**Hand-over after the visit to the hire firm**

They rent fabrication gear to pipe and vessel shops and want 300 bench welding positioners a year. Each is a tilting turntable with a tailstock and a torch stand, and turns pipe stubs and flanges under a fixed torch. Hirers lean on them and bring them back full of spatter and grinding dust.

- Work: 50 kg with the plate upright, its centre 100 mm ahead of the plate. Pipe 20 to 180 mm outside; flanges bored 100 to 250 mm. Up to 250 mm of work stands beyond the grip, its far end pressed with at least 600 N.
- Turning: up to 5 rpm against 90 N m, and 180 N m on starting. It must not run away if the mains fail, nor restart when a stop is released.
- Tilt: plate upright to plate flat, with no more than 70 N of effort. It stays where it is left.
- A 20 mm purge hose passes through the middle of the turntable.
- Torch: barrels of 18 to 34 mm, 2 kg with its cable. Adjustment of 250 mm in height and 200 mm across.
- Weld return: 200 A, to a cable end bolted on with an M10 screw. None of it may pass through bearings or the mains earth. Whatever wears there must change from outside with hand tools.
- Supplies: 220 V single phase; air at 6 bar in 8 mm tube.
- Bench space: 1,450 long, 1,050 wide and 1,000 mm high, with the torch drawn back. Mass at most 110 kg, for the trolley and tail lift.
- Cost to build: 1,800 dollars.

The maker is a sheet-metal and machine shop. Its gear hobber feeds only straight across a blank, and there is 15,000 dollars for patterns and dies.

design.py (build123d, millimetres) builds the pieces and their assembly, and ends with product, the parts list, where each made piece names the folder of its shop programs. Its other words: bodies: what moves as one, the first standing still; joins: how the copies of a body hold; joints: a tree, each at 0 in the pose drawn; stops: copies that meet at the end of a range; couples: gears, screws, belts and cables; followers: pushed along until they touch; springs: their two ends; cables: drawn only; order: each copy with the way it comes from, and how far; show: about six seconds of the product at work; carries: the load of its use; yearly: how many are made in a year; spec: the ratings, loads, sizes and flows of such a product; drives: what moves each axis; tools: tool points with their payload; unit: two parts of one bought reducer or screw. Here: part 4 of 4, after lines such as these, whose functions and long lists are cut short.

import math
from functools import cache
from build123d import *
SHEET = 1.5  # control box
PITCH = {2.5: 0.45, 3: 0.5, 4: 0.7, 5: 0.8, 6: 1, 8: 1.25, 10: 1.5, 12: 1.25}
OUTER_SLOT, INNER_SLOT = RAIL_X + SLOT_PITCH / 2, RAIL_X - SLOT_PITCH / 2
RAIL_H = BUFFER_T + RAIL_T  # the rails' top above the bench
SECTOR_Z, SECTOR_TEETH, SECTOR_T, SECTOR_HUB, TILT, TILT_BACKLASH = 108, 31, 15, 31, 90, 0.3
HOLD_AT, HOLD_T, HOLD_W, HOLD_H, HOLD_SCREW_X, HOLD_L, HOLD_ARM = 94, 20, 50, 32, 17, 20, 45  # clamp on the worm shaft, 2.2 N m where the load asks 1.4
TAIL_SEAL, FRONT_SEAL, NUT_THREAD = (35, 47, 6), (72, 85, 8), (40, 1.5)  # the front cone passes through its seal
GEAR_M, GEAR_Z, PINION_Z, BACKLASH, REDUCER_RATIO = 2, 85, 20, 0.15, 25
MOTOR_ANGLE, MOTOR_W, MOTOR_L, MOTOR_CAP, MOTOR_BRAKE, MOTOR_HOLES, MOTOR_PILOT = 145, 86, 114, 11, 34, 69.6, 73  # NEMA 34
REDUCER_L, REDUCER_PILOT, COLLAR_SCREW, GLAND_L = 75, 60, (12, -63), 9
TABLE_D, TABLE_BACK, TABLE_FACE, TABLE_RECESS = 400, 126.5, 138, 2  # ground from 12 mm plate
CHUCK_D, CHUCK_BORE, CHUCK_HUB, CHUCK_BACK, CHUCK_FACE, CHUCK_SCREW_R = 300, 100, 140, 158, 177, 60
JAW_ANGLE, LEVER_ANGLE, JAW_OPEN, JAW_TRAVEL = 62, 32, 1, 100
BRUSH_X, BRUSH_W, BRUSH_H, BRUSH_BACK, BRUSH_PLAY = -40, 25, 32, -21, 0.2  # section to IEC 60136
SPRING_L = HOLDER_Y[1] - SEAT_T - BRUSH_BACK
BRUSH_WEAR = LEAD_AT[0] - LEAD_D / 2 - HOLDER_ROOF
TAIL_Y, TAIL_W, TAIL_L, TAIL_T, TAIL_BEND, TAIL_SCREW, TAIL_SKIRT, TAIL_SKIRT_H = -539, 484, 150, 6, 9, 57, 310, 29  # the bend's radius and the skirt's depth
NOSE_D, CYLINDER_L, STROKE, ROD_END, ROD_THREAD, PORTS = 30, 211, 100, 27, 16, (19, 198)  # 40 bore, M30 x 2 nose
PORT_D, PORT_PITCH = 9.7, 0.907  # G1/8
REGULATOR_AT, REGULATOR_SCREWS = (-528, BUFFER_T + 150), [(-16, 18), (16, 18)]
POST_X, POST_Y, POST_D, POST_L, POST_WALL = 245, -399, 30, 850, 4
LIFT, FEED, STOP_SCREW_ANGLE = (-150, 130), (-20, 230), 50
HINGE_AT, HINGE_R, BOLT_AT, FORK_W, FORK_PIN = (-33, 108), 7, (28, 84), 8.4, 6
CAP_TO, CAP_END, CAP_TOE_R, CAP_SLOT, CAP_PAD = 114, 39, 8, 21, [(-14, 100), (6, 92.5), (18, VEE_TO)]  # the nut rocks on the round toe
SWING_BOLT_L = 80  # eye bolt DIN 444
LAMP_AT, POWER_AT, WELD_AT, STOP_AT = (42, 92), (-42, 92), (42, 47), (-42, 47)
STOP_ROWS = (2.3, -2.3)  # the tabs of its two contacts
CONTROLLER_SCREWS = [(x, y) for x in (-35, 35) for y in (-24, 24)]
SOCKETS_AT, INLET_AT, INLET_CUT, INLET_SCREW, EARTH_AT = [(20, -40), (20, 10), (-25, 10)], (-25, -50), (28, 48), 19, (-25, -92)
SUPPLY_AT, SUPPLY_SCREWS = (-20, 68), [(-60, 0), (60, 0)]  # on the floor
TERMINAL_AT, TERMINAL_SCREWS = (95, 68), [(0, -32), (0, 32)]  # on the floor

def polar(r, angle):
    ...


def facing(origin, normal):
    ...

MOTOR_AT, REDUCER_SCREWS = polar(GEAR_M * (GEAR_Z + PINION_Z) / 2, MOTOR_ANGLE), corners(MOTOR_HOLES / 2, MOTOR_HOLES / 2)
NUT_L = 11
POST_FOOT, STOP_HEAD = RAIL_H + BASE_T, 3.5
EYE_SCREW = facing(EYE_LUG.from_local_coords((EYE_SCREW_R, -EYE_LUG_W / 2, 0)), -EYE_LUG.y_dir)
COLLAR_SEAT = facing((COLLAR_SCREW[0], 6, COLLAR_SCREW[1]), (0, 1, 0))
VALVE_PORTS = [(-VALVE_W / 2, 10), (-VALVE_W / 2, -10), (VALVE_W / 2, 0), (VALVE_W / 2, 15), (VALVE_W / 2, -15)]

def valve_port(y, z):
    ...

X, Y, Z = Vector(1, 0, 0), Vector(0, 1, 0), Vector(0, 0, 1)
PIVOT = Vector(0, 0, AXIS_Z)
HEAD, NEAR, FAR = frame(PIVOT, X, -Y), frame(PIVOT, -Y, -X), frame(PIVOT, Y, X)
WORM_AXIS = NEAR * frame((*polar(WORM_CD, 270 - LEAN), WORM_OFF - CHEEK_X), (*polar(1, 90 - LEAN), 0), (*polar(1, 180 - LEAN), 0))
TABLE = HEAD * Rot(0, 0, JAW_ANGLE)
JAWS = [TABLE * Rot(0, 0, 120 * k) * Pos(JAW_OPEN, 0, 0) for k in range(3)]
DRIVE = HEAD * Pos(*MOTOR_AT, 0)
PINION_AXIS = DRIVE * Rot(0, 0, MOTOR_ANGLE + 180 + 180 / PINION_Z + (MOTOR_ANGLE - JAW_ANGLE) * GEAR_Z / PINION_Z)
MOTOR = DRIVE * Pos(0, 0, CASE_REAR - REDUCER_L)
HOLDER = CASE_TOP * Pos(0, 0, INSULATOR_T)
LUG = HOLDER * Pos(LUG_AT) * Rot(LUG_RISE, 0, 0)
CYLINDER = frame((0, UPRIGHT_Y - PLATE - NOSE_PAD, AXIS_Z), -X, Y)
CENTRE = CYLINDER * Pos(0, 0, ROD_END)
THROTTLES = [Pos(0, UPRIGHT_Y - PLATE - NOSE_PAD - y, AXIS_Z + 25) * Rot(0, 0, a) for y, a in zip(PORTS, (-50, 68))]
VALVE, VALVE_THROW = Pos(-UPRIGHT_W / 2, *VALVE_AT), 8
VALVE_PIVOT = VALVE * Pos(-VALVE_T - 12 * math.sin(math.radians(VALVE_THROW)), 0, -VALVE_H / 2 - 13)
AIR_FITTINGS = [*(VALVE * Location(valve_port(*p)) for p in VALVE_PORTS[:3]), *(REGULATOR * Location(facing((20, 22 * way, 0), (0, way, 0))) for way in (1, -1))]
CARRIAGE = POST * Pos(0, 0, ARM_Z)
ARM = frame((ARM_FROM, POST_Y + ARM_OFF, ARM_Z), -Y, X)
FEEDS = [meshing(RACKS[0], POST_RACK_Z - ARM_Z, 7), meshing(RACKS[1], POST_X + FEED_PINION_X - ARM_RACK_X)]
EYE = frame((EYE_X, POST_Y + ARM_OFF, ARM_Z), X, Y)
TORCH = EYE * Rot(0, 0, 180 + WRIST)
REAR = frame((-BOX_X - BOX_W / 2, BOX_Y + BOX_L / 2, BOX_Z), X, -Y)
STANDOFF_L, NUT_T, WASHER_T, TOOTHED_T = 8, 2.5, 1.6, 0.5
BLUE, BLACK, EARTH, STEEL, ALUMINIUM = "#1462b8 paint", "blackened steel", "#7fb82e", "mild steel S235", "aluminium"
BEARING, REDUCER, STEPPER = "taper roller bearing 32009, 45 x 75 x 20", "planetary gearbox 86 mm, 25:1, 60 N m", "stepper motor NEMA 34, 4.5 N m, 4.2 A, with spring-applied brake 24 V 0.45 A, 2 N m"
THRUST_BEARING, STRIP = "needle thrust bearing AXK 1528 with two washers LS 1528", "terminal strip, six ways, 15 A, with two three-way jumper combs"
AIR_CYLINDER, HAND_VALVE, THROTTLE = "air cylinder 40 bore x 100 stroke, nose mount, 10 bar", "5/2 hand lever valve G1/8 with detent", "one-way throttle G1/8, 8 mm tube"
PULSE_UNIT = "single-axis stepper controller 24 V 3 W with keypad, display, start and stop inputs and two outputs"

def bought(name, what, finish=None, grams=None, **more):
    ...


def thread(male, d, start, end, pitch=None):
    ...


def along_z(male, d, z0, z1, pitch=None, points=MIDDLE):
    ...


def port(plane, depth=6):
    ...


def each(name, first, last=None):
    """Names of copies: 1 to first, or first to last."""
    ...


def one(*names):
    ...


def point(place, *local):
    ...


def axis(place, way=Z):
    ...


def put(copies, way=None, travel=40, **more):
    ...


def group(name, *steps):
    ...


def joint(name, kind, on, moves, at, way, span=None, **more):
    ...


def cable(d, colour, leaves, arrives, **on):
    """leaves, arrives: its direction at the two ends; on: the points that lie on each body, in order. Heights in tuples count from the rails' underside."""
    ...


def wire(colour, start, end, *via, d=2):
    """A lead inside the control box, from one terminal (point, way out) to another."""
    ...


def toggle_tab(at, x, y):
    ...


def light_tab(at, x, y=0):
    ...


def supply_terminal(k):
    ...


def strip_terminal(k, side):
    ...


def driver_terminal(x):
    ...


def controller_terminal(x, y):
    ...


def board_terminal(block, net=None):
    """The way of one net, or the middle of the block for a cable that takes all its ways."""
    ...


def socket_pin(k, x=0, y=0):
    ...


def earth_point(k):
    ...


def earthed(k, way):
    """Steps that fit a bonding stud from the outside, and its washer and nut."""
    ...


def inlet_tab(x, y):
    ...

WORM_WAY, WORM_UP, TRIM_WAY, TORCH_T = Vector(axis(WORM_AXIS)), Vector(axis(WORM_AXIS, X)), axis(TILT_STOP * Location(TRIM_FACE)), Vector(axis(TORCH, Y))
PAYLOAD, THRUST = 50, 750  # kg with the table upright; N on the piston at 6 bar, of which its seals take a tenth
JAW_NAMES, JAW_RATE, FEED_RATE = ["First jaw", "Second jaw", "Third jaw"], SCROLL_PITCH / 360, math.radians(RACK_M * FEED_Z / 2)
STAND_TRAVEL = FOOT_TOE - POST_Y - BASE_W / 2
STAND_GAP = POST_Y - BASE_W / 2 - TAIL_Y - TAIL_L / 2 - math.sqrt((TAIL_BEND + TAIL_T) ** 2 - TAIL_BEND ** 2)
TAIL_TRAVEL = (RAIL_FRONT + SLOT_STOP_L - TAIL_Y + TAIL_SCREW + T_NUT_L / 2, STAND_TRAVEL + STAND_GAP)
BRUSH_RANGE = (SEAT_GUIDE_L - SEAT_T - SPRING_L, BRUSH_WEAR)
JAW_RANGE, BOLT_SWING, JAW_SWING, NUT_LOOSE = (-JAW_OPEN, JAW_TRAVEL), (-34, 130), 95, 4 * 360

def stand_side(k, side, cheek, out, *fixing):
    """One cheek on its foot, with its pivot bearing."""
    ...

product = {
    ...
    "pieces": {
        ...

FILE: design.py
        **bought("Hand wheel", "spoked bakelite hand wheel 200 with revolving handle, steel hub 15 H7", "black plastic", 560),
        **bought("Tilt lock", "clamping lever M6x20 with brass tip, arm 45", BLACK, 35, threads=along_z(True, 6, 0, -HOLD_L)),
        **bought("Bearing cup", BEARING, "steel", 115), **bought("Bearing cone", BEARING, "steel", 225),
        **bought("Front seal", "shaft seal 72 x 85 x 8", "black rubber", 25, material="rubber NBR"), **bought("Rear seal", "shaft seal 35 x 47 x 6", "black rubber", 10, material="rubber NBR"),
        **bought("Gear key", "parallel key DIN 6885 B 12 x 8 x 22", "steel", material="steel"), **bought("Pinion key", "parallel key DIN 6885 A 5 x 5 x 25", "steel", material="steel"),
        **bought("Locknut", "self-locking shaft nut KMK 8, M40 x 1.5", "steel", 95, threads=along_z(False, NUT_THREAD[0], 0, NUT_L, NUT_THREAD[1])),
        **bought("Reducer case", REDUCER, "#2c2e30 paint", 1900, threads=along_z(False, 6, 0, -14, points=REDUCER_SCREWS) + along_z(False, 5, -REDUCER_L, 14 - REDUCER_L, points=REDUCER_SCREWS)),
        **bought("Reducer output", REDUCER, "steel", 550), **bought("Reducer input", REDUCER, "steel", 130, threads=[thread(False, 4, *(COLLAR_SEAT.offset(z).origin for z in (-7, -16)))]),
        **bought("Motor front cap", STEPPER, "#2c2e30 paint", 220), **bought("Motor stator", STEPPER, "#2c2e30 paint", 1300), **bought("Motor brake", STEPPER, "#2c2e30 paint", 850),
        **bought("Motor rear cap", STEPPER, ALUMINIUM, 180), **bought("Motor rotor", STEPPER, "steel", 650),
        **bought("Scroll ring", "snap ring DIN 5417 SP140", BLACK, 70, material="spring steel", flexible=True),
        **bought("Axle clip", "circlip DIN 471 12", BLACK, 1, material="spring steel", flexible=True),
        **bought("Cone clip", "circlip DIN 472 28", BLACK, 2, material="spring steel", flexible=True),
        **bought("Shank clip", "circlip DIN 471 30", "zinc steel", 3, material="spring steel", flexible=True),
        **bought("Brush", "copper-graphite earth brush 25 x 32, 200 A", "#4a3b36 plastic", 430),
        **bought("Brush lead", "sleeved copper braid cord 25 mm2", "#3a3a3c rubber", 75, material="rubber"),
        **bought("Ring lug", "tinned copper cable lug 50 mm2, M10", "tin", 45),
        **bought("Lug boot", "silicone rubber boot for a bolted cable lug, 48 x 98", "black rubber", 38, material="rubber"),
        **bought("Cylinder front cap", AIR_CYLINDER, "#2d3944 paint", 140, threads=[*along_z(True, NOSE_D, 1, 22, 2), port(facing((0, 24, -PORTS[0]), Y), 10)]),
        **bought("Cylinder barrel", AIR_CYLINDER, ALUMINIUM, 145), **bought("Cylinder rear cap", AIR_CYLINDER, "#2d3944 paint", 160, threads=[port(facing((0, 24, -PORTS[1]), Y), 10)]),
        **bought("Cylinder rod", AIR_CYLINDER, "stainless steel", 380, threads=along_z(True, 12, ROD_END, ROD_END + ROD_THREAD)),
        **bought("Nose nut", "cylinder nose nut M30 x 2", BLACK, 35, threads=along_z(False, NOSE_D, 0, 8, 2)),
        **bought("Throttle", THROTTLE, "brass", 28, threads=along_z(True, PORT_D, 0, -8, PORT_PITCH)), **bought("Throttle banjo", THROTTLE, "black plastic", 5), **bought("Throttle seal", THROTTLE, "white plastic", 1),
        **bought("Valve body", HAND_VALVE, ALUMINIUM, 120, threads=[port(valve_port(*p)) for p in VALVE_PORTS]),
        **bought("Valve top cap", HAND_VALVE, "black plastic", 15), **bought("Valve lever cap", HAND_VALVE, "black plastic", 35), **bought("Valve lever", HAND_VALVE, "black plastic", 30),
        **bought("Air fitting", "push-in fitting G1/8, 8 mm tube", "brass", 10, threads=along_z(True, PORT_D, 0, -4, PORT_PITCH)),
        **bought("Silencer", "sintered silencer G1/8", "brass", 8, threads=along_z(True, PORT_D, 0, -4, PORT_PITCH)),
        **bought("Regulator", "filter-regulator G1/8 with gauge, 0.5 to 8 bar", "#26282b paint", 290,
                 threads=[*(thread(False, 4, (0, y, z), (10, y, z)) for y, z in REGULATOR_SCREWS), *(port(facing((20, 22 * way, 0), way * Y)) for way in (1, -1))]),
        **bought("Lock screw", "wing screw DIN 316 M6x16", "zinc steel", 11, material="steel", threads=along_z(True, 6, 0, -16)),
        **bought("Clamp screw", "wing screw DIN 316 M6x20", "zinc steel", 12, material="steel", threads=along_z(True, 6, 0, -20)),
        **bought("Swing bolt", "eye bolt DIN 444 LB M6x80", "zinc steel", 20, material="steel", threads=along_z(True, 6, 10, SWING_BOLT_L)),
        **bought("Handle", "bridge handle, holes 120", "#2e3033 plastic", 70, material="PA6-GF30"),
        **bought("Toggle", "two-pole toggle switch 250 V 15 A, 12 mm bush", "chrome", 25, threads=along_z(True, 12, -SHEET, 8.5, 0.75)),
        **bought("Pilot lamp", "pilot lamp 24 V 0.3 W, 12 mm", "#f0552d plastic", 6, threads=along_z(True, 12, 0, -12, 0.75)),
        **bought("Stop button", "latching stop button, two normally closed contacts, 24 V 10 A, 12 mm", "#d42a45 plastic", 9, threads=along_z(True, 12, 0, -12, 0.75)),
        **bought("Panel nut", "panel nut M12 x 0.75", "chrome", 2, threads=along_z(False, 12, 0, NUT_T, 0.75)),
        **bought("Controller", PULSE_UNIT, "#39434d plastic", 150, threads=along_z(False, 3, 0, 7, points=CONTROLLER_SCREWS)),
        **bought("Controller keypad", PULSE_UNIT, "#22b8cc plastic", 6), **bought("Controller display", PULSE_UNIT, "#dcdcf2 plastic", 4),
        **bought("Motor socket", "keyed panel socket GX16, six pins, 5 A", "chrome", 12, threads=along_z(True, 16, 0, -14, 1) + along_z(True, 16, 2, 8, 1)),
        **bought("Signal socket", "keyed panel socket GX16, two pins, 7 A", "chrome", 11, threads=along_z(True, 16, 0, -14, 1)),
        **bought("Socket nut", "panel nut M16 x 1", "chrome", 3, threads=along_z(False, 16, 0, NUT_T, 1)),
        **bought("Motor plug", "keyed cable plug GX16, six pins, 5 A, with cord clamp", "chrome", 18, threads=along_z(False, 16, 2, 8, 1)),
        **bought("Mains inlet", "IEC C14 inlet 250 V with T 3.15 A fuse and mains filter", "black plastic", 55),
        **bought("Power supply", "enclosed power supply 230 V to 24 V 6.5 A, 156 W", ALUMINIUM, 480, threads=along_z(False, 3, 0, 7, points=SUPPLY_SCREWS)),
        **bought("Terminal strip", STRIP, "black plastic", 45, threads=along_z(False, 3, 0, 7, points=TERMINAL_SCREWS)), **bought("Jumper comb", STRIP, "tin", 2),
        **bought("Stepper driver", "microstep driver 20 to 50 V, 5.6 A peak, isolated inputs", "#26282b paint", 280),
    },
    "bodies": {
        "frame": each("Rail", 2),
        "crank": [*one("Worm", "Worm shaft", "Worm pin", "Hand wheel", "Wheel pin"), *each("Thrust cage", 2)],
        "head": [*one("Head shell", "Head top", "Head bottom", "Tilt sector", "Rear cover", "Bearing hub", "Front seal", "Rear seal", "Reducer case", "Motor front cap", "Motor stator", "Motor brake", "Motor rear cap",
                      "Insulator", "Brush holder", "Spring seat", "Brush spring", "Spring guide"), *each("Seat screw", 2), *each("Trunnion", 2), *each("Trunnion screw", 8), *each("Sector screw", 2), *each("Sector pin", 2),
                 *each("Pillar", 4), *each("Pillar washer", 8),
                 *each("Pillar screw", 8), *each("Hub screw", 6), *each("Bearing cup", 2), *each("Reducer screw", 4), *each("Motor screw", 4), *each("Insulator screw", 2), *each("Insulator washer", 2), *each("Clinch nut", 2), *each("Holder screw", 4)],
        "brush": one("Brush", "Brush lead", "Ring lug", "Lug boot"),
        "table": [*one("Spindle", "Spacer", "Gear key", "Spindle gear", "Locknut", "Faceplate", "Chuck body", "Scroll ring"), *each("Bearing cone", 2), *each("Faceplate screw", 6), *each("Chuck screw", 3)],
        "pinion": one("Reducer output", "Pinion key", "Pinion", "Pinion screw"),
        "rotor": one("Motor rotor", "Reducer input", "Collar screw"),
        "scroll": ["Scroll-1", *each("Chuck lever", 2)],
        **{name.lower(): one(name) for name in JAW_NAMES},
        "tailstock": [*one("Tail plate", "Tail brace", "Upright", "Cylinder front cap", "Cylinder barrel", "Cylinder rear cap", "Nose nut", "Valve body", "Valve top cap", "Valve lever cap", "Regulator"),
                      *each("T-nut", 7, 10), *each("Washer", 4, 7), *each("Tail screw", 4), *each("Nose insulator", 2), *each("Throttle", 2), *each("Throttle banjo", 2), *each("Throttle seal", 2), *each("Valve screw", 2), *each("Valve nut", 2), *each("Air fitting", 5),
                      *each("Silencer", 2), *each("Regulator screw", 2)],
        "ram": [*one("Cylinder rod", "Centre axle", "Axle clip"), *each("Centre inner ring", 2)],
        "centre": [*one("Centre cone", "Cone clip"), *each("Centre outer ring", 2)],
        "valve lever": one("Valve lever"),
        "torch stand": [*one("Torch base", "Base stop nut", "Post socket", "Lock screw"), *each("T-nut", 5, 6), *each("Washer", 3), *each("Base screw", 3), *each("Socket screw", 3)],
        "post": [*one("Post", "Post plug", "Rack"), *each("Rack screw", 6), *each("Stop screw", 2)],
        "carriage": [*one("Cross clamp", "Clamp screw"), *each("Lock screw", 2, 3), *each("Sleeve screw", 2), *each("Pinion bush", 2)],
        "lift knob": one("Feed pinion", "Lift knob", "Knob screw"),
        "feed knob": ["Feed pinion-2", "Knob screw-2", *one("Feed knob", "Shaft washer", "Shaft screw")],
        "arm": [*one("Arm", "Arm eye", "Eye pin"), "Rack-2", "Clamp screw-2", *each("Rack screw", 7, 12), *each("Stop screw", 3, 4)],
        "torch holder": [*one("Torch holder", "Shank clip"), *each("Fork pin", 2)],
        **{name.lower(): one(name) for name in ("Torch jaw", "Swing bolt", "Wing nut")},
    },
    # The screws of head, drive, chuck and tilt gear, the set screws and the centre's axle are set with medium thread locker
    "joins": [
        # MIG fillet welds
        *([a, b, "weld"] for a, b in [("Near cheek-1", "Foot-1"), ("Far cheek-1", "Foot-2"), ("Head top-1", "Head shell-1"), ("Head bottom-1", "Head shell-1"), ("Upright-1", "Tail plate-1"), ("Tail brace-1", "Tail plate-1"),
                                      ("Chuck lever-1", "Scroll-1"), ("Chuck lever-2", "Scroll-1")]),
        *([f"Rail cap-{k}", f"Rail-{2 - k % 2}", "press"] for k in (1, 2, 3, 4)),
        *([f"{a}-{k}", b.format(k), "press"] for k in (1, 2) for a, b in [("Pivot bush", "Pivot boss-{}"), ("Clinch nut", "Head top-1"), ("Bearing cup", "Bearing hub-1"), ("Worm bush", "Worm block-1"),
                                                                         ("Centre inner ring", "Centre axle-1"), ("Centre outer ring", "Centre cone-1"), ("Pinion bush", "Cross clamp-1"), ("Fork pin", "Torch holder-1")]),
        *([f"{pin}-{k}", piece, "press"] for k in (1, 2) for pin, pieces in [("Sector pin", ["Tilt sector-1", "Trunnion-2", "Head shell-1"]), ("Block pin", one("Worm block", "Far cheek")),
                                                                            ("Tilt stop pin", one("Tilt stop", "Far cheek"))] for piece in pieces),
        *([f"Standoff-{k}", "Box tray-1", "press"] for k in range(1, 7)),
        *([f"Bonding stud-{k}", panel, "press"] for k, panel in enumerate(one("Box tray", "Front panel", "Box cover"), 1)),
        *([*one(a, b), "press"] for a, b in [("Worm pin", "Worm"), ("Worm pin", "Worm shaft"), ("Wheel pin", "Hand wheel"), ("Wheel pin", "Worm shaft"), ("Front seal", "Bearing hub"), ("Rear seal", "Rear cover"),
                                             ("Bearing cone", "Spindle"), ("Eye pin", "Arm"), ("Eye pin", "Arm eye"), ("Post plug", "Post")]),
        ["Reducer input-1", "Motor rotor-1", "clamp"],
        ["Brush lead-1", "Brush-1", "press"],  # two pigtails, tamped in by the brush's maker
        ["Brush lead-1", "Ring lug-1", "crimp"],
        ["Lug boot-1", "Ring lug-1", "press"],
        *([f"Throttle banjo-{k}", f"Throttle-{k}", "press"] for k in (1, 2)),  # it swivels stiffly on O-rings
        *([*one("Cylinder barrel", end), "crimp"] for end in ("Cylinder front cap", "Cylinder rear cap")),
    ],
    "joints": [
        joint("crank", "hinge", "frame", "crank", WORM_AXIS.position, WORM_WAY, (0, TILT * SECTOR_Z), holds_by=one("Tilt lock", "Worm shaft")),
        joint("tilt", "hinge", "frame", "head", PIVOT, -X, (0, TILT), holds_by=one("Worm", "Tilt sector")),
        joint("rotation", "hinge", "head", "table", PIVOT, -Y),
        joint("brush", "slide", "head", "brush", point(HOLDER, 0, BRUSH_BACK, BRUSH_H / 2), -Y, BRUSH_RANGE),
        joint("pinion", "hinge", "head", "pinion", DRIVE.position, -Y),
        joint("rotor", "hinge", "head", "rotor", DRIVE.position, -Y),
        joint("scroll", "hinge", "table", "scroll", PIVOT, Y, [v / JAW_RATE for v in JAW_RANGE]),
        *(joint(name.lower(), "slide", "table", name.lower(), point(place, 0, 0, CHUCK_FACE), axis(place, X), JAW_RANGE, comes_out=True, holds_by=one("Scroll", name)) for name, place in zip(JAW_NAMES, JAWS)),
        joint("tailstock", "slide", "frame", "tailstock", (0, TAIL_Y, RAIL_H), Y, TAIL_TRAVEL, after={"torch stand": STAND_TRAVEL}, holds_by=["T-nut-7", "Rail-1"]),
        joint("ram", "slide", "tailstock", "ram", CYLINDER.position, Y, (0, STROKE)),
        joint("centre", "hinge", "ram", "centre", CENTRE.position, Y),
        joint("valve", "hinge", "tailstock", "valve lever", VALVE_PIVOT.position, Y, (0, 2 * VALVE_THROW), holds_by=one("Valve lever", "Valve lever cap")),
        joint("torch stand", "slide", "frame", "torch stand", (INNER_SLOT, POST_Y, RAIL_H), Y, (-STAND_GAP, STAND_TRAVEL), holds_by=["T-nut-5", "Rail-2"]),
        joint("swing", "hinge", "torch stand", "post", (POST_X, POST_Y, POST_FOOT), Z, lifts_off=True, holds_by=one("Lock screw", "Post")),
        # Both knobs stay set through their racks, when the sleeve or the arm is clamped
        joint("lift knob", "hinge", "carriage", "lift knob", FEEDS[0].position, -Y, [v / FEED_RATE for v in LIFT], holds_by=one("Cross clamp", "Post")),
        joint("lift", "slide", "post", "carriage", CARRIAGE.position, Z, LIFT, holds_by=one("Cross clamp", "Post")),
        joint("feed knob", "hinge", "carriage", "feed knob", FEEDS[1].position, Z, [v / FEED_RATE for v in FEED]),
        joint("feed", "slide", "carriage", "arm", ARM.position, -X, FEED, holds_by=["Lock screw-2", "Arm-1"]),
        joint("wrist", "hinge", "arm", "torch holder", EYE.position, Y, holds_by=one("Arm eye", "Torch holder")),
        joint("swing bolt", "hinge", "torch holder", "swing bolt", point(TORCH, BOLT_AT[0], 0, BOLT_AT[1]), TORCH_T, BOLT_SWING, after={"wing nut": NUT_LOOSE, "torch jaw": JAW_SWING}, holds_by=one("Wing nut", "Torch jaw")),
        joint("wing nut", "screw", "swing bolt", "wing nut", point(TORCH, BOLT_AT[0], 0, CAP_TO), Y, (0, 360 * (BOLT_AT[1] + SWING_BOLT_L - CAP_TO + 1)), pitch=PITCH[6], comes_out=True),
        joint("torch jaw", "hinge", "torch holder", "torch jaw", point(TORCH, HINGE_AT[0], 0, HINGE_AT[1]), -TORCH_T, (0, JAW_SWING), after={"wing nut": NUT_LOOSE, "swing bolt": 90}, holds_by=one("Wing nut", "Torch jaw")),
    ],
    "stops": [{"joint": name, "at": at, "between": between} for name, at, between in [
        ("tilt", 0, one("Tilt sector", "Trim screw")), ("tilt", TILT, one("Tilt sector", "Tilt stop")), ("first jaw", -JAW_OPEN, one("First jaw", "Second jaw")),
        ("brush", BRUSH_RANGE[0], one("Brush", "Spring guide")), ("brush", BRUSH_WEAR, one("Brush lead", "Brush holder")),
        ("tailstock", TAIL_TRAVEL[0], ["T-nut-7", "Slot stop-1"]), ("tailstock", TAIL_TRAVEL[1], one("Tail plate", "Torch base")),
        ("torch stand", -STAND_GAP, one("Torch base", "Tail plate")), ("torch stand", STAND_TRAVEL, ["Torch base-1", "Foot-2"]),
        ("ram", 0, one("Cylinder rod", "Cylinder rear cap")), ("ram", STROKE, one("Cylinder rod", "Cylinder front cap")),
        ("lift", LIFT[0], ["Cross clamp-1", "Stop screw-1"]), ("lift", LIFT[1], ["Cross clamp-1", "Stop screw-2"]),
        ("feed", FEED[0], ["Cross clamp-1", "Stop screw-3"]), ("feed", FEED[1], ["Cross clamp-1", "Stop screw-4"])]],
    "couples": [
        {"follows": "tilt", "drive": "crank", "ratio": 1 / SECTOR_Z, "between": one("Tilt sector", "Worm")},
        {"follows": "pinion", "drive": "rotation", "ratio": -GEAR_Z / PINION_Z, "between": one("Pinion", "Spindle gear")},
        {"follows": "rotor", "drive": "pinion", "ratio": REDUCER_RATIO, "between": one("Reducer input", "Reducer output"), "unit": True},
        *({"follows": name.lower(), "drive": "scroll", "ratio": JAW_RATE, "between": one(name, "Scroll")} for name in JAW_NAMES),
        {"follows": "lift", "drive": "lift knob", "ratio": FEED_RATE, "between": one("Rack", "Feed pinion")},
        {"follows": "feed", "drive": "feed knob", "ratio": FEED_RATE, "between": ["Rack-2", "Feed pinion-2"]},
    ],
    "followers": [{"joint": "brush", "between": one("Brush", "Faceplate"), "toward": 1}],
    "springs": [{"copy": "Brush spring-1", "from": ["brush", point(HOLDER, 0, BRUSH_BACK, BRUSH_H / 2)], "to": ["head", point(HOLDER, 0, BRUSH_BACK + SPRING_L, BRUSH_H / 2)]}],
    "drives": [
        {"joint": "rotation", "by": one("Motor stator", "Motor rotor"), "rated": 90, "peak": 180, "speed": 30, "brake": True},
        {"joint": "ram", "by": one("Cylinder barrel", "Cylinder rod"), "rated": 680, "peak": 900, "speed": 100, "brake": False},
    ],
    "tools": [{"on": "Faceplate-1", "at": point(HEAD, 0, 0, TABLE_FACE + 100), "payload_kg": PAYLOAD}],
    # Mains, 220 V 1 A: inlet with fuse and filter, two-pole power toggle, power supply; earth to its own stud, and on to the supply, tray, front panel and cover.
    # 24 V 6.5 A: supply, terminal strip (one comb joins ways 0 to 2 for 0 V, the other ways 3 to 5 for +24 V), pilot lamp (15 mA) and controller (0.15 A).
    # 24 V behind the stop button's first contact: stepper driver (4.2 A a phase) and relay board (0.5 A), so that it cuts motor and arc and lets the brake fall in.
    # The stop button's second contact opens the controller's stop input: the program ends, its outputs drop, and only a new start runs it again. The air keeps the work clamped.
    # Signals: controller to driver (step, direction) and to the relay board (arc on, brake release, pedal); no encoder, the angle is counted in steps.
    # Motor: driver, motor socket, shielded cable in a conduit, its shield earthed at the box only. Brake, 2 N m, 210 at the table: the board's transistor, two cores of the same cable.
    # Trigger: relay contact, weld toggle, signal socket. Pedal: signal socket, opto-coupler.
    # Weld return, 200 A: ring lug, doubled lead, brush, back of the faceplate; the box hangs on insulators, so the frame has no path to the mains earth.
    # Air, 6 bar: regulator, hand valve, two throttles, cylinder.
    "cables": [
        cable(16, "black", (-1, -0.4, -0.4), -Y, head=[point(MOTOR, -MOTOR_W / 2 - GLAND_L, 0, MOTOR_CAP / 2 - MOTOR_L), (-180, 236, 418)],
              frame=[(-195, 262, 364), (-182, 305, 323), (-167, 358, 288), (-182, 398, 244), (-226, 405, 210), (-276, 374, 201), (-299, 315, 215),
                     point(REAR, *SOCKETS_AT[0], -38)]),  # the loop behind the box is the slack for the tilt
        cable(13, "#26282b", -Y, -Vector(axis(THROTTLES[0], X)),
              tailstock=[point(AIR_FITTINGS[0], 0, 0, 13), (-46, -624, 158), (-10, -658, 190), (20, -674, 285), (38, -650, 358), (45, -600, 408), point(THROTTLES[0], 24, 0, 7)]),
        cable(13, "#26282b", -Y, (0.2, 0.55, 1), tailstock=[point(AIR_FITTINGS[1], 0, 0, 13), (-40, -622, 137), (4, -652, 170), (36, -671, 275), (54, -650, 345)]),
        cable(8, "black", (0.2, 0.55, 1), -Vector(axis(THROTTLES[1], X)), tailstock=[(54, -650, 345), (56, -628, 395), (32, -634, 425), point(THROTTLES[1], 24, 0, 7)]),
        cable(13, "#26282b", Y, -Y, tailstock=[point(AIR_FITTINGS[2], 0, 0, 13), (-50, -462, 147), (5, -432, 148), (58, -452, 150), point(AIR_FITTINGS[3], 0, 0, 13)]),
        wire("brown", inlet_tab(-7, -12), toggle_tab(POWER_AT, -1, -1), (-340, 60, 290), (-305, -40, 345)),
        wire("blue", inlet_tab(7, -12), toggle_tab(POWER_AT, 1, -1), (-336, 60, 290), (-308, -40, 342)),
        wire("brown", toggle_tab(POWER_AT, -1, 1), supply_terminal(0), (-310, -40, 365), (-346, 80, 290)),
        wire("blue", toggle_tab(POWER_AT, 1, 1), supply_terminal(1), (-314, -40, 362), (-342, 80, 290)),
        wire(EARTH, inlet_tab(0, 12), earth_point(0), (-342, 165, 200)),
        wire(EARTH, earth_point(0), supply_terminal(2), (-334, 178, 186), (-329, 156, 198)),
        wire(EARTH, earth_point(0), earth_point(1), (-325, 182, 196), (-290, 150, 215)),
        wire(EARTH, earth_point(1), earth_point(2), (-300, 60, 222), (-345, -20, 255), (-350, -70, 272)),
        wire(EARTH, earth_point(1), earth_point(3), (-330, 110, 225), (-365, 140, 280), (-325, 120, 335)),
        wire("red", supply_terminal(6), strip_terminal(4, -1), (-295, 110, 205), (-302, -10, 205)),
        wire("black", supply_terminal(4), strip_terminal(1, -1), (-312, 110, 205), (-328, -10, 205)),
        wire("red", strip_terminal(5, -1), light_tab(STOP_AT, 1, STOP_ROWS[0]), (-296, -30, 280)),
        wire("red", light_tab(STOP_AT, -1, STOP_ROWS[0]), driver_terminal(38), (-272, -50, 285), (-278, -36, 250)),
        wire("white", light_tab(STOP_AT, 1, STOP_ROWS[1]), controller_terminal(18, 20), (-290, -58, 290), (-300, -42, 255)),
        wire("white", light_tab(STOP_AT, -1, STOP_ROWS[1]), controller_terminal(23, 20), (-281, -62, 288), (-292, -46, 255)),
        wire("black", strip_terminal(2, -1), driver_terminal(32), (-300, -25, 225)),
        wire("red", strip_terminal(3, -1), light_tab(LAMP_AT, -1), (-345, -35, 310)),
        wire("black", strip_terminal(0, -1), light_tab(LAMP_AT, 1), (-358, -35, 310)),
        wire("red", strip_terminal(4, 1), controller_terminal(10, -20)),
        wire("black", strip_terminal(1, 1), controller_terminal(-10, -20)),
        wire("red", driver_terminal(38), board_terminal("supply", "VIN"), (-295, 20, 245), (-300, 92, 285)),
        wire("black", driver_terminal(32), board_terminal("supply", "GND"), (-295, 26, 240), (-305, 86, 279)),
        wire("grey", controller_terminal(12, 20), driver_terminal(-5), (-290, -10, 235), d=4),
        wire("grey", controller_terminal(-12, 20), board_terminal("controller"), (-325, 80, 265), d=4),
        wire("black", driver_terminal(-32), socket_pin(0, 0, -2), (-285, 100, 230), d=5),
        wire("red", board_terminal("brake", "+24V"), socket_pin(0, -2, 4), (-284, 172, 290), (-296, 170, 245)),
        wire("violet", board_terminal("brake", "BRAKE"), socket_pin(0, 2, 4), (-280, 167, 288), (-291, 166, 245)),
        wire("yellow", board_terminal("trigger", "TRIG_B"), toggle_tab(WELD_AT, 1, -1), (-345, 100, 305)),
        wire("yellow", toggle_tab(WELD_AT, 1, 1), socket_pin(2, -3), (-362, 80, 315)),
        wire("yellow", board_terminal("trigger", "TRIG_A"), socket_pin(2, 3), (-320, 162, 290)),
        wire("grey", board_terminal("pedal"), socket_pin(1), d=4),
    ],
    "order": [
        *stand_side(1, "near", "Near cheek", -X, put(each("Boss screw", 4), X)),
        *stand_side(2, "far", "Far cheek", X, put(each("Boss screw", 5, 6), -X), put("Tilt stop-1", -X), put(each("Tilt stop pin", 2), -X), put(each("Tilt stop washer", 2), -X), put(each("Tilt stop screw", 2), -X, 50),
                    put("Trim screw-1", TRIM_WAY), put("Trim nut-1", TRIM_WAY)),
        group("drive", put("Rear cover-1"), put("Rear seal-1", Y), put(one("Reducer case", "Reducer output", "Reducer input"), Y, 60), put(each("Reducer screw", 4), -Y),
              put("Pinion key-1", axis(PINION_AXIS, X), 10), put("Pinion-1", -Y, 50), put("Pinion screw-1", axis(PINION_AXIS, Y), 10),
              put(one("Motor front cap", "Motor stator", "Motor brake", "Motor rear cap", "Motor rotor"), Y), put(each("Motor screw", 4), Y, 135), put("Collar screw-1", Z, 60)),
        group("brush", put("Brush-1"), put("Brush lead-1", in_place="threaded"), put("Ring lug-1", axis(LUG, Y)), put("Lug boot-1", axis(LUG, Y), 70)),
        group("spring seat", put("Spring seat-1"), put("Spring guide-1", Y), put("Brush spring-1", -Y)),
        group("brush gear", put("Brush holder-1"), put("Insulator-1", -Z), put(each("Holder screw", 4), -Z), put("@brush", Y, 145), put("@spring seat", path=[[0, 0, 0.5], [0, 40, 0], [0, 0, -60]]), put(each("Seat screw", 2), Z)),
        group("spindle", put("Spindle-1"), put("Bearing cone-1", Y, 170)),
        group("scroll", put("Scroll-1"), put(each("Chuck lever", 2), -Y)),
        group("chuck", put("Chuck body-1"), *(put(one(name), axis(place, X), 160) for name, place in zip(JAW_NAMES, JAWS)), put("@scroll", Y), put("Scroll ring-1", Y, 10)),
        group("head top", put("Head top-1"), put(each("Clinch nut", 2), -Z)),
        group("head", put("Head shell-1"), put("@head top", Z), put("Head bottom-1", -Z), put("Trunnion-1", -X), put("Trunnion-2", X), put(each("Trunnion screw", 4), X, 25), put(each("Trunnion screw", 5, 8), -X, 25),
              put("Tilt sector-1", X, 60), put(each("Sector pin", 2), X, 70), put(each("Sector screw", 2), X, 60), put(each("Pillar", 4), Y, 100), put(each("Pillar washer", 4), -Y), put(each("Pillar screw", 4), -Y),
              put("Bearing hub-1", -Y), put(each("Hub screw", 6), Y, 100), put("Bearing cup-1", -Y), put("Bearing cup-2", Y, 100), put("Front seal-1", -Y), put("@spindle", -Y, 180), put("Bearing cone-2", Y, 100), put("Spacer-1", Y, 80),
              put("Gear key-1", axis(TABLE, X), 10), put("Spindle gear-1", Y, 70), put("Locknut-1", Y), put("@drive", Y, 60), put(each("Pillar washer", 5, 8), Y), put(each("Pillar screw", 5, 8), Y),
              put("@brush gear", Z), put(each("Insulator washer", 2), Z), put(each("Insulator screw", 2), Z), put("Faceplate-1", -Y), put(each("Faceplate screw", 6), -Y), put("@chuck", -Y), put(each("Chuck screw", 3), -Y, 60)),
        group("worm", put("Worm block-1"), put("Worm bush-1", WORM_WAY), put("Worm bush-2", -WORM_WAY), *(put([f"Thrust washer-{k}", f"Thrust cage-{k}"], WORM_UP) for k in (1, 2)), put("Worm-1", WORM_UP),
              put("Worm shaft-1", WORM_WAY, 145), put("Worm pin-1", WORM_UP), put("Shaft clamp-1", WORM_WAY, 110), put("Hand wheel-1", WORM_WAY), put("Wheel pin-1", WORM_UP, 120)),
        group("headstock", put("@head"), put("@near side", -X, 70), put(each("Box spacer", 4), -X), put(each("Box screw", 4), X), put(each("Tie rod", 2), X), put(each("Tie screw", 2), -X),
              put("@far side", X, 70), put(each("Tie screw", 3, 4), X), put("@worm", path=[list(WORM_UP * -12), [0, 400, 0]]), put(each("Block pin", 2), X), put(each("Block screw", 6), X), put("Tilt lock-1", X)),
        group("live centre", put("Centre axle-1"), put(one("Centre inner ring", "Centre outer ring"), Y), put(["Centre inner ring-2", "Centre outer ring-2"], Y), put("Axle clip-1", Y, 10), put("Centre cone-1", Y), put("Cone clip-1", -Y)),
        group("tailstock", put("Tail plate-1"), put("Tail brace-1", -Z), put("Upright-1", Z), put("Nose insulator-1", -Y), put(one("Cylinder front cap", "Cylinder barrel", "Cylinder rear cap", "Cylinder rod"), -Y, 150), put("Nose insulator-2", Y, 50), put("Nose nut-1", Y, 50), put("@live centre", Y),
              *(put([f"Throttle-{k}", f"Throttle banjo-{k}", f"Throttle seal-{k}"], Z) for k in (1, 2)), put("Regulator-1", X), put(each("Regulator screw", 2), -X, 20),
              put(one("Valve body", "Valve top cap", "Valve lever cap", "Valve lever"), -X), put(each("Valve screw", 2), -X), put(each("Valve nut", 2), X, 15),
              put(["Air fitting-1", "Air fitting-2", "Air fitting-5"], -Y), put(["Air fitting-3", "Air fitting-4", *each("Silencer", 2)], Y)),
        group("torch holder", put("Torch holder-1"), put(one("Torch jaw"), Y), put("Swing bolt-1", axis(TORCH, X)), put(each("Fork pin", 2), TORCH_T), put("Wing nut-1", Y, 60)),
        group("arm", put("Arm-1"), put("Rack-2", -Y), put(each("Rack screw", 7, 12), -Y), put("Arm eye-1", -X), put("Eye pin-1", Y), put("@torch holder", Y), put("Shank clip-1", -Y, 10),
              put("Clamp screw-2", axis(EYE * Location(EYE_SCREW)), 25), put("Stop screw-3", Y)),
        group("torch stand", put("Torch base-1"), put("Post socket-1", Z), put(each("Socket screw", 3), -Z), put("Washer-3", Z), put("Base screw-3", Z), put("Base stop nut-1", -Z), put("Post-1", Z, 70), put("Lock screw-1", Y),
              put("Rack-1", X), put(each("Rack screw", 6), X), put("Stop screw-1", (*polar(1, STOP_SCREW_ANGLE), 0)), put("Cross clamp-1", Z, 360), put("Stop screw-2", (*polar(1, STOP_SCREW_ANGLE), 0)),
              put(each("Sleeve screw", 2), -Y), put("Clamp screw-1", -Y), put("@arm", -X, 340), put("Stop screw-4", Y), put(each("Lock screw", 2, 3), Y), put("Post plug-1", Z),
              *(step for k, knob_name, way in ((1, "Lift knob", -Y), (2, "Feed knob", -Z)) for step in (
                  put(f"Feed pinion-{k}", way, 50), put(f"Pinion bush-{k}", way), put(one(knob_name), way), put(f"Knob screw-{k}", axis(FEEDS[k - 1], X), 18))), put("Shaft washer-1", Z), put("Shaft screw-1", Z)),
        group("front panel", put("Front panel-1"), *earthed(2, -X), put(each("Toggle", 2), Y), put(each("Panel nut", 2), -Y), put(one("Pilot lamp", "Stop button"), -Y), put(each("Panel nut", 3, 4), Y),
              put(one("Controller", "Controller keypad", "Controller display"), -Y, 70), put(each("Controller screw", 4), Y, 70)),
        group("rear panel", put("Rear panel-1"), put([*each("Signal socket", 2), *one("Motor socket", "Mains inlet", "Earth stud")], Y), put([*each("Socket nut", 3), "Earth washer-1"], -Y), put("Earth nut-1", -Y), put(each("Sheet screw", 11, 12), Y)),
        group("box", put("Box tray-1"), put(each("Standoff", 6), X, 15), *earthed(1, X), put("Relay board-1", -X), put(each("Board screw", 4), -X), put("Stepper driver-1", -X), put(each("Driver screw", 2), -X, 50),
              put("Power supply-1", -X, 130), put(["Terminal strip-1", *each("Jumper comb", 2)], -X, 130), put(each("Floor screw", 4), -Z), put("@front panel", -Y, 70), put("@rear panel", Y), put(each("Sheet screw", 4), X)),
        group("cover", put("Box cover-1"), *earthed(3, Z), put("Handle-1", Z), put(each("Handle screw", 2), Z), put(each("Handle nut", 2), -Z)),
        put(each("Rail", 2)), put(each("T-nut", 13, 14), Y, 100), put(each("T-nut", 11, 12), -Y, 540), put(each("T-nut", 15, 16), -Y, 100), put(each("Rail buffer", 6), -Z), put(each("T-nut", 3, 4), Y, 100), put(each("T-nut", 2), -Y, 540), put(each("T-nut", 5, 6), -Y, 400), put(each("T-nut", 7, 10), -Y, 280),
        put("@headstock", Z, 60), put(each("Foot pad", 2), -Y), put(each("Foot pad", 3, 4), Y), put(each("Foot screw", 4), Z),
        put("@tailstock", Z, 60), put(each("Washer", 4, 7), Z), put(each("Tail screw", 4), Z), put("@torch stand", Z), put(each("Washer", 2), Z), put(each("Base screw", 2), Z),
        put(each("Slot stop", 2), -Y), put(each("Slot stop screw", 2), Z), put(each("Rail cap", 2), -Y), put(each("Rail cap", 3, 4), Y),
        put("@box", -X), put(each("Box washer", 4), -X, 140), put(each("Box screw", 5, 8), -X, 140), put("@cover", -X, 150), put(each("Sheet screw", 5, 8), -X), put(each("Sheet screw", 9, 10), Z), put("Motor plug-1", Y),
    ],
    "show": [
        {"move": {"valve": 2 * VALVE_THROW, "ram": STROKE, "feed knob": 130 / FEED_RATE, "lift knob": -40 / FEED_RATE, "scroll": 720}, "seconds": 1.5},
        {"move": {"rotation": 370, "centre": -370}, "seconds": 2.5, "steady": True},
        {"move": {"valve": 0, "ram": 0, "feed knob": 0, "lift knob": 60 / FEED_RATE}, "seconds": 1},
        {"move": {"crank": TILT * SECTOR_Z}, "seconds": 2},
    ],
    "carries": [{"on": one("Chuck body"), "newtons": 9.81 * PAYLOAD}],
    "spec": {
        "grams": 99000,
        "volts": 220, "watts": 150,
        "flows": [{"of": "air", "bar": 6, "in": point(AIR_FITTINGS[4], 0, 0, 8), "out": point(CYLINDER, 0, 10, -PORTS[1]), "open": {"valve": 2 * VALVE_THROW}, "shut": {"valve": 0}, "bore": 4}],
        "loads": [{"on": "Centre cone-1", "newtons": THRUST, "way": list(-Y)}, {"on": "Torch holder-1", "newtons": 20, "way": list(-Z)}, {"joint": "crank", "newton_metres": 6}],
        "work": [{"drive": "crank", "by": "hand", "out": "tilt", "travel": TILT, "newtons": 150000}],
    },
}
